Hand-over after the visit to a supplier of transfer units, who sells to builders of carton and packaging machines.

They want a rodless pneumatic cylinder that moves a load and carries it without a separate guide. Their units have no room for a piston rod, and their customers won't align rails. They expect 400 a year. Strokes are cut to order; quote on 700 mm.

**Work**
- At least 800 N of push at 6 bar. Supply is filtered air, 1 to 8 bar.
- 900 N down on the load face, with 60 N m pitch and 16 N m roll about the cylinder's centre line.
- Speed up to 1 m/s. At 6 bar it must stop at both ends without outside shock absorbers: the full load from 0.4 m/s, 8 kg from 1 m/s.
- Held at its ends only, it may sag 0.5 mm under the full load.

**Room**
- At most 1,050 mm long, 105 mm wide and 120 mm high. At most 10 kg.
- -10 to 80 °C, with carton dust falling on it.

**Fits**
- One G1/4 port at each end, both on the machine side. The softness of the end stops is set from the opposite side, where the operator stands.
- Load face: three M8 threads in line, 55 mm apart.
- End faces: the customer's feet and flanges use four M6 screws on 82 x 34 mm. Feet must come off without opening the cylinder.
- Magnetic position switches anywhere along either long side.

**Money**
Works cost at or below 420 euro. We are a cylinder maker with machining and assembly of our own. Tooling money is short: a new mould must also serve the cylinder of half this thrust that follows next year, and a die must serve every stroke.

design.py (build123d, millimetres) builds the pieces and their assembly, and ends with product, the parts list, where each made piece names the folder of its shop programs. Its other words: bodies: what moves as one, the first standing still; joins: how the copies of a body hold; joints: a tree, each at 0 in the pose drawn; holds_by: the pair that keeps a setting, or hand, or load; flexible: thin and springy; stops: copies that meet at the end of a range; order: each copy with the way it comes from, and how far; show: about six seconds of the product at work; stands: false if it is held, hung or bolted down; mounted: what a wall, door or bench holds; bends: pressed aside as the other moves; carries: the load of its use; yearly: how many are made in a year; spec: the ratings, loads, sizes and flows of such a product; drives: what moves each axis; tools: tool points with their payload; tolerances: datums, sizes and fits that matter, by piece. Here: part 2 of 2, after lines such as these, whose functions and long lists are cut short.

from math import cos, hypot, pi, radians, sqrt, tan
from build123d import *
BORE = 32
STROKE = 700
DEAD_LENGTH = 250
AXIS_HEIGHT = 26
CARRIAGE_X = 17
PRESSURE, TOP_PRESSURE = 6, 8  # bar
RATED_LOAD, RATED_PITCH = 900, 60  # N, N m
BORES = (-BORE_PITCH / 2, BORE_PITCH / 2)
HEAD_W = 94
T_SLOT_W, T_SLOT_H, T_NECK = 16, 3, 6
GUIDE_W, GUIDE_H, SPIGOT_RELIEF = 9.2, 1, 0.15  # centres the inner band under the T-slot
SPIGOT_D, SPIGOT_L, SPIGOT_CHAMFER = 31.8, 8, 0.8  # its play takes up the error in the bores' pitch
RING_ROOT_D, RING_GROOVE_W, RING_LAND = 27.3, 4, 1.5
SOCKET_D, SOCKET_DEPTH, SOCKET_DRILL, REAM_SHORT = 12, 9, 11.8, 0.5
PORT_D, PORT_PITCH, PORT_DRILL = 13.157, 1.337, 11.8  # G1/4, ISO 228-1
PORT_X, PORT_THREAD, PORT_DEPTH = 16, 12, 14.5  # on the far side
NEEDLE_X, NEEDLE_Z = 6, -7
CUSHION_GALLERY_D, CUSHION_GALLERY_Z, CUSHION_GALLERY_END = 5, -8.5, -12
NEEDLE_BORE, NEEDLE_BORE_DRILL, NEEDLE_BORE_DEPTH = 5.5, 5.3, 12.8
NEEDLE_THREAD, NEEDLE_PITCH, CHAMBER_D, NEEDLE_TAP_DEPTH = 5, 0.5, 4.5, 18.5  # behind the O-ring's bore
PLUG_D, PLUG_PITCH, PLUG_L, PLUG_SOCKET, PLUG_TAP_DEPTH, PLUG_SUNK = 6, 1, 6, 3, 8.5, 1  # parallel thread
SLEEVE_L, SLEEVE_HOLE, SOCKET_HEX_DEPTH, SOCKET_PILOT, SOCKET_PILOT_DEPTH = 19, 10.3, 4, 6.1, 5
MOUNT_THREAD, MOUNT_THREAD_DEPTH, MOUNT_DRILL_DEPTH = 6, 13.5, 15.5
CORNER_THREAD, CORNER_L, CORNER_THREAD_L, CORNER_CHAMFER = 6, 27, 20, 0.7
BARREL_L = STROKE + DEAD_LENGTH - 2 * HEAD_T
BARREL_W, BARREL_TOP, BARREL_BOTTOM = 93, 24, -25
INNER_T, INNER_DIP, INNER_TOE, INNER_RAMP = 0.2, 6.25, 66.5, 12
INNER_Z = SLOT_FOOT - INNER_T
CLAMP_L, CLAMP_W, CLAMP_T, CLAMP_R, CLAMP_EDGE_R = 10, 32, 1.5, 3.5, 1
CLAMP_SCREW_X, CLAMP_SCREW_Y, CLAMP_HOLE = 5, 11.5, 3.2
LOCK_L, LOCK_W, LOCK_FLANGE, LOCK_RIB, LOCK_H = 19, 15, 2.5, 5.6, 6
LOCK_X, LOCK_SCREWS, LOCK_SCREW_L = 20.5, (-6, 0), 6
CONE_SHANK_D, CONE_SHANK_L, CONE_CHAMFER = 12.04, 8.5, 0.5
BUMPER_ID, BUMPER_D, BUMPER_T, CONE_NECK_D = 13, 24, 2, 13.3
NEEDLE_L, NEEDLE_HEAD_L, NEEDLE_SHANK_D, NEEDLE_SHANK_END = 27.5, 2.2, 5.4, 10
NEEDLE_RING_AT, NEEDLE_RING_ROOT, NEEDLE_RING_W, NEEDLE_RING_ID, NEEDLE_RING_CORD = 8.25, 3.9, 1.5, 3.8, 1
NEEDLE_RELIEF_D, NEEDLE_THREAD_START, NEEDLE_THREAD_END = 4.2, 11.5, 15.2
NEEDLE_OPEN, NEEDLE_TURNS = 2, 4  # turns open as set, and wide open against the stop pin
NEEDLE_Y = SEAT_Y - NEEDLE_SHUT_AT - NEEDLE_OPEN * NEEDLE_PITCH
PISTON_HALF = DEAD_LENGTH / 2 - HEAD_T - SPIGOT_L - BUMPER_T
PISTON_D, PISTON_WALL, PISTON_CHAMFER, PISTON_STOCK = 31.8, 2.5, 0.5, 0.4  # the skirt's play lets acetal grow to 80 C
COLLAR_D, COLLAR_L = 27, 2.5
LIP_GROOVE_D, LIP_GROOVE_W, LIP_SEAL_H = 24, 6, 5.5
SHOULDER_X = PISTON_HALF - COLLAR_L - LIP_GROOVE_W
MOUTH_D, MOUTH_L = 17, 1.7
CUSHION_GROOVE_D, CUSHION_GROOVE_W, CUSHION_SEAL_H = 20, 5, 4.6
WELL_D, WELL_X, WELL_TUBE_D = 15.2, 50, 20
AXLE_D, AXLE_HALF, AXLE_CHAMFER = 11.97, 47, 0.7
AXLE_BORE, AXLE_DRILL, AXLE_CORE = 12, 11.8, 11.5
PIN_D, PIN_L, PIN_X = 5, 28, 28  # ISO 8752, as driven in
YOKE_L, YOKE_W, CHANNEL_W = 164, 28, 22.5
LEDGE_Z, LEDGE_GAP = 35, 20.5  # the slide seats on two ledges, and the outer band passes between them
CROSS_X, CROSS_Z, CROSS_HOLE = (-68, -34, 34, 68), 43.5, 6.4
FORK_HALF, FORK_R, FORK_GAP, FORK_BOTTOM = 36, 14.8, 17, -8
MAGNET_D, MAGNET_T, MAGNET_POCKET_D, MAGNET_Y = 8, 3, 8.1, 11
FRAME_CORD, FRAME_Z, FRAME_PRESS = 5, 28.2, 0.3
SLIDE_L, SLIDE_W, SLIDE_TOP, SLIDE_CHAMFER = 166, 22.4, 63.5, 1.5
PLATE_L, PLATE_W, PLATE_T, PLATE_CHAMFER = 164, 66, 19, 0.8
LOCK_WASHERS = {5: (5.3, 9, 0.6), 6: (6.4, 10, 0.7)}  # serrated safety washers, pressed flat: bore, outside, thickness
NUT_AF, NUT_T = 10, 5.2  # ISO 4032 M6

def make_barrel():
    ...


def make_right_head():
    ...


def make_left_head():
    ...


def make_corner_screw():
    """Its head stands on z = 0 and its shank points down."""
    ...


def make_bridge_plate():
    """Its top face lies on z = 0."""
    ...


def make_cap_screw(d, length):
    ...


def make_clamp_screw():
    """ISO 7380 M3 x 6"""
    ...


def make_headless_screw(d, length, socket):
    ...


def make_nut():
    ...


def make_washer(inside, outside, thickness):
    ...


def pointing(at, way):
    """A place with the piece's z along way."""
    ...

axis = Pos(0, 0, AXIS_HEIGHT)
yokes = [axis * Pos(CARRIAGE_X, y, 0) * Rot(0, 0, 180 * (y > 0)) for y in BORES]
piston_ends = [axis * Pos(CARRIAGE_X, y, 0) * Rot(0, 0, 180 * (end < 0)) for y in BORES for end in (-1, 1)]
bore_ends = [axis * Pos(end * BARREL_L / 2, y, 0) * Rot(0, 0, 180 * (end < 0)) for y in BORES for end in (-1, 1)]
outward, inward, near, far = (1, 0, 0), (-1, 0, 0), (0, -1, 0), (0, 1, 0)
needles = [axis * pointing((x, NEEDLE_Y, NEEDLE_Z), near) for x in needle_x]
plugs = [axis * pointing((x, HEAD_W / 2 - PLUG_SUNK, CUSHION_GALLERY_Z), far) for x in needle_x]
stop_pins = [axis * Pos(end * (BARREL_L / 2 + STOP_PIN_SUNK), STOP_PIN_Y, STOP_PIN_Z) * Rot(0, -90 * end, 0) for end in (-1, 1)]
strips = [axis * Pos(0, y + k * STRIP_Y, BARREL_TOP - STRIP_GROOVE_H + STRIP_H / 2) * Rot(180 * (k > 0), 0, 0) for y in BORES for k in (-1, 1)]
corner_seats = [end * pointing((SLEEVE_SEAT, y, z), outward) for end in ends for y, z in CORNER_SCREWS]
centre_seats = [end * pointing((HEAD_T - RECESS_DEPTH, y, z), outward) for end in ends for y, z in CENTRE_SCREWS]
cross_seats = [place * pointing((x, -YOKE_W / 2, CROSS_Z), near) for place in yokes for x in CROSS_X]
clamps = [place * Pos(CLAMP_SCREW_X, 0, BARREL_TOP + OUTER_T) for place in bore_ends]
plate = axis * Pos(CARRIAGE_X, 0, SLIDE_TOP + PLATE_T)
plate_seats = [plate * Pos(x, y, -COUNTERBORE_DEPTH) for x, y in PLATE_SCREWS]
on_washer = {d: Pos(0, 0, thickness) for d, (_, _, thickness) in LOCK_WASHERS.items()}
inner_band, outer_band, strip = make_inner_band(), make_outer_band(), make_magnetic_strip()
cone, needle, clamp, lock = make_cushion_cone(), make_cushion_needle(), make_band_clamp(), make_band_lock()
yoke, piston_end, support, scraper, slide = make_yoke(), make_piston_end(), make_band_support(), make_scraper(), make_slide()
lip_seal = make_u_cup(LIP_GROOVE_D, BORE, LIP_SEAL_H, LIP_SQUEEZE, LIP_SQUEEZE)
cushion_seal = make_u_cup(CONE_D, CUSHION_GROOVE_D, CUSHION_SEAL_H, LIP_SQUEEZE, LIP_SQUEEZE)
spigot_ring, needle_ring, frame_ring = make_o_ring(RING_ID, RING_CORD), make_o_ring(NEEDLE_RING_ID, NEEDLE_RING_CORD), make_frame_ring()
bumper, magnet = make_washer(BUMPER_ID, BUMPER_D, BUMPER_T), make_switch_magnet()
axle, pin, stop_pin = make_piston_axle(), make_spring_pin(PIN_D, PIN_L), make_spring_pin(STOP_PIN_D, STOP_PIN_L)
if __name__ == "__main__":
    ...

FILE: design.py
    corner_screw, centre_screw, cross_screw, plate_screw = make_corner_screw(), make_cap_screw(5, 35), make_cap_screw(6, 35), make_cap_screw(6, 25)
    washer_6, washer_5 = (make_washer(*LOCK_WASHERS[d]) for d in (6, 5))
    clamp_screw, nut = make_clamp_screw(), make_nut()
    lock_screw, plug = make_headless_screw(3, LOCK_SCREW_L, 1.5), make_headless_screw(PLUG_D, PLUG_L, PLUG_SOCKET)

    assembly = Compound(children=[
        axis * make_barrel(),  # Barrel-1
        *[place * strip for place in strips],  # Magnetic strip
        *[axis * Pos(0, y, 0) * inner_band for y in BORES],  # Inner band
        *[axis * Pos(0, y, 0) * outer_band for y in BORES],  # Outer band
        axis * Pos(-BARREL_L / 2, 0, 0) * make_left_head(),  # Left head-1
        axis * Pos(BARREL_L / 2, 0, 0) * make_right_head(),  # Right head-1
        *[place * pointing((-SPIGOT_L, 0, 0), inward) * cone for place in bore_ends],  # Cushion cone
        *[place * pointing((-SPIGOT_L, 0, 0), inward) * bumper for place in bore_ends],  # Bumper
        *[place * pointing((-RING_LAND - RING_GROOVE_W / 2, 0, 0), inward) * spigot_ring for place in bore_ends],  # Spigot O-ring
        *[place * needle for place in needles],  # Cushion needle
        *[place * Pos(0, 0, -NEEDLE_RING_AT) * needle_ring for place in needles],  # Needle O-ring
        *[place * stop_pin for place in stop_pins],  # Needle stop pin
        *[place * plug for place in plugs],  # Passage plug
        *[place * washer_6 for place in corner_seats + cross_seats + plate_seats],  # Lock washer M6
        *[place * washer_5 for place in centre_seats],  # Lock washer M5
        *[place * on_washer[6] * corner_screw for place in corner_seats],  # Corner screw
        *[place * on_washer[5] * centre_screw for place in centre_seats],  # Centre screw
        *[place * Pos(LOCK_X, 0, INNER_Z + GUIDE_H + T_SLOT_H - LOCK_FLANGE) * lock for place in bore_ends],  # Band lock
        *[place * Pos(LOCK_X + x, 0, INNER_Z + INNER_T + LOCK_SCREW_L) * lock_screw for place in bore_ends for x in LOCK_SCREWS],  # Lock set screw
        *[place * clamp for place in clamps],  # Band clamp
        *[place * Pos(0, k * CLAMP_SCREW_Y, CLAMP_T) * clamp_screw for place in clamps for k in (-1, 1)],  # Clamp screw
        *[place * yoke for place in yokes],  # Yoke
        *[place * pointing((0, -MAGNET_Y, 0), near) * magnet for place in yokes],  # Switch magnet
        *[place * support for place in piston_ends],  # Band support
        *[place * axle for place in yokes],  # Piston axle
        *[place * piston_end for place in piston_ends],  # Piston end
        *[place * pointing((SHOULDER_X, 0, 0), outward) * lip_seal for place in piston_ends],  # Piston seal
        *[place * pointing((PISTON_HALF - MOUTH_L - CUSHION_GROOVE_W, 0, 0), outward) * cushion_seal for place in piston_ends],  # Cushion seal
        *[place * Pos(PIN_X, -PIN_L / 2, 0) * Rot(90, 0, 0) * pin for place in piston_ends],  # Piston pin
        *[place * scraper for place in yokes],  # Scraper
        *[place * Pos(0, 0, FRAME_Z) * frame_ring for place in yokes],  # Scraper O-ring
        *[place * slide for place in yokes],  # Slide
        *[place * on_washer[6] * cross_screw for place in cross_seats],  # Cross screw
        *[place * Pos(0, 0, -YOKE_W - NUT_T) * nut for place in cross_seats],  # Cross nut
        plate * make_bridge_plate(),  # Bridge plate-1
        *[place * on_washer[6] * plate_screw for place in plate_seats],  # Plate screw
    ])


def copies(name, *numbers):
    return [f"{name}-{n}" for n in numbers]


def all_of(name, count):
    return copies(name, *range(1, count + 1))


def put(names, way, travel):
    return {"put": names, "from": way, "travel": travel}


def piston_steps(bore):
    """One piston with its yoke and inner band, built on the bench."""
    side, steps = (-1, 1)[bore - 1], []
    ends = {2 * bore - 1: -1, 2 * bore: 1}
    for n, end in ends.items():
        steps.append({"group": f"piston end {n}", "steps": [{"put": [f"Piston end-{n}"]}, put([f"Piston seal-{n}"], [end, 0, 0], 15), put([f"Cushion seal-{n}"], [end, 0, 0], 15)]})
    steps.append({"group": f"axle {bore}", "steps": [{"put": [f"Piston axle-{bore}"]}, *[put([f"@piston end {n}"], [end, 0, 0], 50) for n, end in ends.items()]]})
    return steps + [{"group": f"piston {bore}", "steps": [
        {"put": [f"Yoke-{bore}"]},
        put([f"Switch magnet-{bore}"], [0, side, 0], 10),
        *[put([f"Band support-{n}"], [end, 0, 0], 70) for n, end in ends.items()],
        put([f"Inner band-{bore}"], [0, 0, -1], 30),
        put([f"@axle {bore}"], [0, 0, -1], 35),
        put(copies("Piston pin", *ends), [0, side, 0], 35)]}]


def head_steps(name, n):
    """One head with its cones, seals, plug and needle, built on the bench."""
    inward = [(1, -1)[n - 1], 0, 0]
    return [{"group": f"needle {n}", "steps": [{"put": [f"Cushion needle-{n}"]}, put([f"Needle O-ring-{n}"], [0, -1, 0], 12)]},
            {"group": name.lower(), "steps": [
                {"put": [f"{name}-1"]},
                put(copies("Spigot O-ring", n, n + 2), inward, 12),
                put(copies("Cushion cone", n, n + 2), inward, 12),
                put(copies("Bumper", n, n + 2), inward, 40),
                put([f"Passage plug-{n}"], [0, 1, 0], 12),
                put([f"@needle {n}"], [0, -1, 0], 32),
                put([f"Needle stop pin-{n}"], inward, 20)]}]


def closing_steps(name, n):
    """A head is brought up 2 mm low, so that the bands' ends pass over its O-rings into the T-slots, and is then raised and pushed home.
    The bands are locked in the left head first; in the right one each is levered taut by its hole with about 20 N, and locked."""
    end = (-1, 1)[n - 1]
    outward, corners, centres = [end, 0, 0], range(4 * n - 3, 4 * n + 1), (2 * n - 1, 2 * n)
    return [{"put": [f"@{name.lower()}"], "path": [[end * (SPIGOT_L + 1), 0, 0], [0, 0, -2], [end * 45, 0, 0]]},
            put(copies("Lock washer M6", *corners) + copies("Lock washer M5", *centres), outward, 25),
            put(copies("Corner screw", *corners) + copies("Centre screw", *centres), outward, 55),
            put(copies("Band lock", n, n + 2), outward, 25),
            put(copies("Lock set screw", 2 * n - 1, 2 * n, 2 * n + 3, 2 * n + 4), ABOVE, 15)]


def tapped(d, pitch, start, end):
    return {"male": False, "d": d, "pitch": pitch, "from": list(start), "to": list(end)}


def head_threads(hand):
    x, side = hand * NEEDLE_X, HEAD_W / 2
    return [tapped(NEEDLE_THREAD, NEEDLE_PITCH, (x, NEEDLE_BORE_DEPTH + REAM_SHORT - side, NEEDLE_Z), (x, NEEDLE_TAP_DEPTH - side, NEEDLE_Z)),
            tapped(PORT_D, PORT_PITCH, (hand * PORT_X, side, 0), (hand * PORT_X, side - PORT_THREAD, 0))]


def head_tolerances(hand):
    """The joint face and the spigots locate a head; the cones' sockets and the needle's bore are reamed."""
    spigot_x, groove_x, land_x = -hand * (SPIGOT_L - 1), -hand * (RING_LAND + RING_GROOVE_W / 2), -hand * RING_LAND / 2
    return {"general": "ISO 2768-mK", "datums": [[0, 0, 0], [land_x, BORES[0], -SPIGOT_D / 2]],
            "features": [*[{"at": [x, y, -SPIGOT_D / 2], "size": "h8", "position": 0.05} for x in (land_x, spigot_x) for y in BORES],
                         *[{"at": [groove_x, y, -RING_ROOT_D / 2], "size": "h9", "position": 0.05, "ra": 1.6} for y in BORES],
                         *[{"at": [spigot_x, y, -SOCKET_D / 2], "size": "H7", "position": 0.05} for y in BORES],
                         {"at": [hand * NEEDLE_X, NEEDLE_BORE_DEPTH - HEAD_W / 2 - 2, NEEDLE_Z], "size": "H8", "ra": 0.8}]}


def port_mouth(end):
    return [end * (BARREL_L / 2 + PORT_X), HEAD_W / 2 - 2, AXIS_HEIGHT]


ABOVE = [0, 0, 1]
THRUST_PER_BAR = 2 * pi * BORE**2 / 4 / 10
STROKE_RANGE = [-STROKE / 2 - CARRIAGE_X, STROKE / 2 - CARRIAGE_X]
PLATE_TOP = AXIS_HEIGHT + SLIDE_TOP + PLATE_T
CARRIAGE = {"Yoke": 2, "Switch magnet": 2, "Band support": 4, "Piston axle": 2, "Piston end": 4, "Piston seal": 4, "Cushion seal": 4, "Piston pin": 4, "Scraper": 2,
            "Scraper O-ring": 2, "Slide": 2, "Cross screw": 8, "Cross nut": 8, "Bridge plate": 1, "Plate screw": 4}
HANDS = {"left": (1, -1), "right": (2, 1)}  # copy number, sign of x
SILVER, DARK_GREY = "#c3c5bd anodised aluminium", "#4b525a anodised aluminium"

product = {
    "name": "Twin-bore rodless pneumatic cylinder, 2 x 32 mm bore, 700 mm stroke",
    "yearly": 400,
    # In use it is bolted down by foot brackets or flanges, sold apart, which lie on the heads' end faces and are screwed into the corner screws
    "stands": False,
    "mounted": ["Left head-1", "Right head-1"],
    "pieces": {
        "Barrel": {"folder": "barrel", "material": "aluminium 6063-T6", "finish": SILVER},
        "Left head": {"folder": "left_head", "material": "aluminium 6061-T6", "finish": DARK_GREY, "threads": head_threads(-1)},
        "Right head": {"folder": "right_head", "material": "aluminium 6061-T6", "finish": DARK_GREY, "threads": head_threads(1)},
        "Cushion cone": {"folder": "cushion_cone", "material": "aluminium 6061-T6", "finish": SILVER},
        "Cushion needle": {"folder": "cushion_needle", "material": "brass C360", "finish": "brass",
                           "threads": [{"male": True, "d": NEEDLE_THREAD, "pitch": NEEDLE_PITCH, "from": [0, 0, -NEEDLE_THREAD_START], "to": [0, 0, -NEEDLE_THREAD_END]}]},
        "Corner screw": {"folder": "corner_screw", "material": "free-cutting steel 11SMnPb30", "finish": "nickel",
                         "threads": [{"male": True, "d": CORNER_THREAD, "pitch": 1, "from": [0, 0, CORNER_THREAD_L - CORNER_L], "to": [0, 0, -CORNER_L]},
                                     tapped(MOUNT_THREAD, 1, (0, 0, SLEEVE_L - SOCKET_PILOT_DEPTH), (0, 0, SLEEVE_L - MOUNT_THREAD_DEPTH))]},
        "Inner band": {"folder": "inner_band", "material": "stainless steel 420", "finish": "stainless steel", "flexible": True},
        "Outer band": {"folder": "outer_band", "material": "stainless steel 420", "finish": "#86827c stainless steel", "flexible": True},
        "Band lock": {"folder": "band_lock", "material": "free-cutting steel 11SMnPb30", "finish": "nickel"},
        "Band clamp": {"folder": "band_clamp", "material": "stainless steel 304", "finish": "stainless steel"},
        "Yoke": {"folder": "yoke", "material": "aluminium 6063-T6", "finish": "#606a74 anodised aluminium"},
        "Piston axle": {"folder": "piston_axle", "material": "aluminium 6061-T6", "finish": "aluminium"},
        "Piston end": {"folder": "piston_end", "material": "acetal (POM)", "finish": "white plastic"},
        "Band support": {"folder": "band_support", "material": "acetal (POM)", "finish": "white plastic"},
        "Scraper": {"folder": "scraper", "material": "acetal (POM)", "finish": "black plastic"},
        "Slide": {"folder": "slide", "material": "aluminium 6061-T6", "finish": SILVER},
        "Bridge plate": {"folder": "bridge_plate", "material": "aluminium 6061-T6", "finish": SILVER},
        "Magnetic strip": {"bought": "flexible ferrite magnet strip 3 x 6, Br 0.22 T, two poles through the 6 mm, north face marked, by the metre", "material": "rubber",
                           "finish": "dark brown rubber", "grams": 57},
        "Switch magnet": {"bought": "MAGNET 8x3"},
        "Piston seal": {"bought": "pneumatic piston lip seal 32 x 24 x 5.5, NBR U-cup, 12 bar", "material": "rubber NBR", "finish": "black rubber", "grams": 1.6},
        "Cushion seal": {"bought": "pneumatic cushioning lip seal 14 x 20 x 4.6, NBR, one-way", "material": "rubber NBR", "finish": "black rubber", "grams": 0.6},
        "Bumper": {"bought": "rubber washer 13 x 24 x 2, NBR 90", "material": "rubber NBR", "finish": "black rubber", "grams": 0.8},
        "Spigot O-ring": {"bought": "ORING 26.5x3", "material": "rubber NBR"},
        "Needle O-ring": {"bought": "ORING 3.8x1", "material": "rubber NBR"},
        "Scraper O-ring": {"bought": "O-ring 115 x 5, FKM", "material": "rubber FKM", "finish": "black rubber", "grams": 14},
        "Piston pin": {"bought": "slotted spring pin ISO 8752 5 x 28, heavy duty, 17.54 kN", "material": "spring steel", "finish": "oiled spring steel", "grams": 2.6},
        "Needle stop pin": {"bought": "slotted spring pin ISO 8752 2 x 10, heavy duty, 2.82 kN", "material": "spring steel", "finish": "oiled spring steel", "grams": 0.15},
        "Passage plug": {"bought": "screw plug M6 x 6, parallel thread, steel, hexagon socket 3, with pre-applied locking sealant", "material": "mild steel S235",
                         "finish": "zinc steel", "grams": 1, "threads": [{"male": True, "d": PLUG_D, "pitch": PLUG_PITCH, "from": [0, 0, 0], "to": [0, 0, -PLUG_L]}]},
        "Centre screw": {"bought": "ISO4762 M5x35", "finish": "zinc steel"},
        "Cross screw": {"bought": "ISO4762 M6x35", "finish": "zinc steel"},
        "Plate screw": {"bought": "ISO4762 M6x25", "finish": "zinc steel"},
        # The M3 screws go in with thread lock
        "Clamp screw": {"bought": "ISO7380 M3x6", "finish": "zinc steel"},
        "Lock set screw": {"bought": "ISO4026 M3x6", "finish": "zinc steel"},
        "Cross nut": {"bought": "ISO4032 M6", "finish": "zinc steel"},
        "Lock washer M6": {"bought": "serrated safety washer M6, type S, 6.4 x 10 x 0.7", "material": "spring steel", "finish": "zinc steel", "grams": 0.25},
        "Lock washer M5": {"bought": "serrated safety washer M5, type S, 5.3 x 9 x 0.6", "material": "spring steel", "finish": "zinc steel", "grams": 0.2},
    },
    "bodies": {
        "barrel": ["Barrel-1"],
        "carriage": [copy for name, count in CARRIAGE.items() for copy in all_of(name, count)] + copies("Lock washer M6", *range(9, 21)),
        **{f"{hand} needle": [f"Cushion needle-{n}", f"Needle O-ring-{n}"] for hand, (n, _) in HANDS.items()},
    },
    "joins": [
        *[[strip, "Barrel-1", "glue"] for strip in all_of("Magnetic strip", 4)],
        *[[f"Cushion cone-{n}", ("Right head-1", "Left head-1")[n % 2], "press"] for n in range(1, 5)],
        *[[f"Bumper-{n}", f"Cushion cone-{n}", "press"] for n in range(1, 5)],  # stretched over the cone and let into its neck
        *[[f"Switch magnet-{n}", f"Yoke-{n}", "glue"] for n in (1, 2)],
        *[[f"Band support-{n}", f"Yoke-{(n + 1) // 2}", "snap"] for n in range(1, 5)],
        *[[f"Piston pin-{n}", other, "press"] for n in range(1, 5) for other in (f"Yoke-{(n + 1) // 2}", f"Piston axle-{(n + 1) // 2}", f"Piston end-{n}")],
        *[[f"Needle stop pin-{n}", f"{hand.title()} head-1", "press"] for hand, (n, _) in HANDS.items()],
    ],
    "joints": [
        {"name": "stroke", "type": "slide", "on": "barrel", "moves": "carriage", "at": [CARRIAGE_X, BORES[0], AXIS_HEIGHT], "axis": [1, 0, 0], "range": STROKE_RANGE},
        *[{"name": f"{hand} cushion", "type": "screw", "on": "barrel", "moves": f"{hand} needle", "at": [end * (BARREL_L / 2 + NEEDLE_X), NEEDLE_Y, AXIS_HEIGHT + NEEDLE_Z],
           "axis": [0, -1, 0], "pitch": NEEDLE_PITCH, "range": [-360 * NEEDLE_OPEN, 360 * (NEEDLE_TURNS - NEEDLE_OPEN)],
           "holds_by": [f"Needle O-ring-{n}", f"{hand.title()} head-1"]} for hand, (n, end) in HANDS.items()],
    ],
    # The far bore's pistons land on their bumpers at the same time
    "stops": [
        *[{"joint": "stroke", "at": at, "between": [f"Piston end-{n}", f"Bumper-{n}"]} for n, at in zip((1, 2), STROKE_RANGE)],
        *[{"joint": f"{hand} cushion", "at": -360 * NEEDLE_OPEN, "between": [f"Cushion needle-{n}", f"{hand.title()} head-1"]} for hand, (n, _) in HANDS.items()],
        *[{"joint": f"{hand} cushion", "at": 360 * (NEEDLE_TURNS - NEEDLE_OPEN), "between": [f"Cushion needle-{n}", f"Needle stop pin-{n}"]} for hand, (n, _) in HANDS.items()],
    ],
    # The bands are flat strips that stand still, and their bow travels with the carriage: supports, piston ends, lip seals and scrapers bend them.
    "bends": [
        *[[f"Inner band-{(n + 1) // 2}", f"{name}-{n}"] for n in range(1, 5) for name in ("Band support", "Piston end", "Piston seal", "Cushion seal")],
        *[[f"Outer band-{(n + 1) // 2}", f"Band support-{n}"] for n in range(1, 5)],
        *[[f"{band_name} band-{n}", f"Yoke-{n}"] for n in (1, 2) for band_name in ("Inner", "Outer")],
        *[[f"Outer band-{n}", f"{name}-{n}"] for n in (1, 2) for name in ("Scraper", "Scraper O-ring")],
    ],
    # Supply: air at 1 to 8 bar through one G1/4 port in each head. There are no electrics; switches clamp to the side rails and read the magnets.
    "drives": [{"joint": "stroke", "by": ["Barrel-1", "Piston end-1"], "rated": round(THRUST_PER_BAR * PRESSURE), "peak": round(THRUST_PER_BAR * TOP_PRESSURE), "speed": 1000}],
    # The rated load on the plate. Load and speed are separate limits, which the cushions link: with the needles as set, at 6 bar, they brake
    # 92 kg from 0.4 m/s, 30 kg from 0.5 and 8 kg from 1 at under the seals' 12 bar. The user's meter-out throttles set the speed.
    "tools": [{"on": "Bridge plate-1", "at": [CARRIAGE_X, 0, PLATE_TOP], "payload_kg": round(RATED_LOAD / 9.81)}],
    "carries": [{"on": ["Bridge plate-1"], "newtons": RATED_LOAD}],
    "order": [
        {"put": ["Barrel-1"]},
        put(all_of("Magnetic strip", 4), ABOVE, 10),
        *piston_steps(1), put(["@piston 1"], [-1, 0, 0], STROKE + DEAD_LENGTH),
        *piston_steps(2), put(["@piston 2"], [-1, 0, 0], STROKE + DEAD_LENGTH),
        *head_steps("Left head", 1), *closing_steps("Left head", 1),
        *head_steps("Right head", 2), *closing_steps("Right head", 2),
        put(all_of("Outer band", 2), ABOVE, 35),
        put(all_of("Scraper", 2), ABOVE, 35),
        put(all_of("Scraper O-ring", 2), ABOVE, 35),
        put(all_of("Slide", 2), ABOVE, 25),
        *[step for first, side in ((1, -1), (5, 1)) for step in (
            put(copies("Lock washer M6", *range(first + 8, first + 12)), [0, side, 0], 10),
            put(copies("Cross screw", *range(first, first + 4)), [0, side, 0], 40),
            {"put": copies("Cross nut", *range(first, first + 4)), "path": [[0, -7 * side, 0], [0, 0, 30]]})],
        put(all_of("Band clamp", 4), ABOVE, 10),
        put(all_of("Clamp screw", 8), ABOVE, 15),
        # The plate is tightened with both pistons pushed against one head, so that its holes' play sets it to the bores
        put(["Bridge plate-1"], ABOVE, 20),
        put(copies("Lock washer M6", *range(17, 21)), ABOVE, 15),
        put(all_of("Plate screw", 4), ABOVE, 35),
    ],
    "show": [
        {"move": {"stroke": STROKE_RANGE[1]}, "seconds": 1.2},
        {"move": {"stroke": STROKE_RANGE[0]}, "seconds": 1.8},
        {"move": {"stroke": STROKE_RANGE[1]}, "seconds": 1.8},
        {"move": {"stroke": 0}, "seconds": 1.2},
    ],
    "tolerances": {
        # Sizes hold after anodising
        "Barrel": {"general": "ISO 2768-mK", "datums": [[0, BORES[0], BARREL_BOTTOM], [-BARREL_L / 2, 0, 0]],
                   "features": [{"at": [0, y, -BORE / 2], "size": "H9", "position": 0.15, "ra": 0.6} for y in BORES]},
        **{f"{hand.title()} head": head_tolerances(end) for hand, (_, end) in HANDS.items()},
        "Cushion cone": {"general": "ISO 2768-mK", "datums": [[(CONE_SHANK_D + CONE_NECK_D) / 4, 0, 0]],
                         "features": [{"at": [CONE_SHANK_D / 2, 0, -CONE_SHANK_L / 2], "size": "js7", "ra": 0.8}]},
        "Piston end": {"general": "ISO 2768-mK", "datums": [[PISTON_HALF, 0, (COLLAR_D + MOUTH_D) / 4]],
                       "features": [{"at": [SHOULDER_X - 5, 0, -PISTON_D / 2], "size": "h9", "ra": 0.8},
                                    {"at": [SHOULDER_X + LIP_GROOVE_W / 2, 0, -LIP_GROOVE_D / 2], "size": "h9", "ra": 1.6},
                                    {"at": [AXLE_HALF - 5, 0, -AXLE_BORE / 2], "size": "H8", "position": 0.05}]},
        "Piston axle": {"general": "ISO 2768-mK", "datums": [[PIN_X / 2, 0, AXLE_D / 2]],
                        "features": [{"at": [PIN_X / 2, 0, AXLE_D / 2], "size": "h7"}, *[{"at": [end * PIN_X, 0, PIN_D / 2], "size": "H11", "position": 0.05} for end in (-1, 1)]]},
        "Yoke": {"general": "ISO 2768-mK", "datums": [[0, (LEDGE_GAP + CHANNEL_W) / 4, LEDGE_Z], [0, CHANNEL_W / 2, LEDGE_Z + 3]],
                 "features": [{"at": [end * PIN_X, FORK_GAP / 2 + 2, PIN_D / 2], "size": "H11", "position": 0.05} for end in (-1, 1)]},
        "Slide": {"general": "ISO 2768-mK", "datums": [[0, 0, LEDGE_Z], [0, SLIDE_W / 2, CROSS_Z]],
                  "features": [{"at": [0, 0, SLIDE_TOP], "place": 0.02}, {"at": [0, -SLIDE_W / 2, CROSS_Z], "place": 0.03}]},
        "Cushion needle": {"general": "ISO 2768-fH", "datums": [[NEEDLE_SHANK_D / 2, 0, 0.5 - NEEDLE_SHANK_END]],
                           "features": [{"at": [NEEDLE_SHANK_D / 2, 0, 0.5 - NEEDLE_SHANK_END], "size": "h9"},
                                        {"at": [NEEDLE_RING_ROOT / 2, 0, -NEEDLE_RING_AT], "size": "h9", "ra": 1.6}]},
    },
    "spec": {
        "size": [STROKE + DEAD_LENGTH, HEAD_W, PLATE_TOP],
        "grams": 3700 + 7.7 * STROKE,  # an estimate: mass at no stroke, and a millimetre
        "celsius": [-10, 80],
        "mates": [["Left head-1", "G1/4"], ["Right head-1", "G1/4"], ["Bridge plate-1", "M8"], ["Corner screw-1", "M6"]],
        "work": [{"drive": "stroke", "by": "fluid", "out": "stroke", "travel": STROKE, "newtons": 800, "rated": round(THRUST_PER_BAR * PRESSURE)}],
        # Top pressure, its thrust on each piston's face, and the pull on the plate that gives the rated pitch moment about the bores
        "loads": [{"in": "Barrel-1", "bar": TOP_PRESSURE},
                  *[{"on": piston, "newtons": round(THRUST_PER_BAR * TOP_PRESSURE / 2), "way": [1, 0, 0], "at": [CARRIAGE_X - WELL_X, y, AXIS_HEIGHT]}
                    for piston, y in zip(copies("Piston end", 1, 3), BORES)],
                  {"on": "Bridge plate-1", "newtons": round(1000 * RATED_PITCH / (PLATE_TOP - AXIS_HEIGHT)), "way": [1, 0, 0], "at": [CARRIAGE_X, 0, PLATE_TOP]}],
        "flows": [
            # From each port to both bores
            *[{"of": "air", "bar": TOP_PRESSURE, "in": port_mouth(end), "out": [end * BARREL_L / 4, y, AXIS_HEIGHT], "bore": 6} for _, end in HANDS.values() for y in BORES],
            # At the end of the stroke the cones are in their seals, and the trapped air leaves only past the needle
            *[{"of": "air", "bar": TOP_PRESSURE, "in": [end * (BARREL_L / 2 + NEEDLE_X), 0, AXIS_HEIGHT + CUSHION_GALLERY_Z], "out": port_mouth(end),
               "open": {"stroke": STROKE_RANGE[n - 1], f"{hand} cushion": 360 * (NEEDLE_TURNS - NEEDLE_OPEN)},
               "shut": {"stroke": STROKE_RANGE[n - 1], f"{hand} cushion": -360 * NEEDLE_OPEN}} for hand, (n, end) in HANDS.items()],
        ],
    },
}
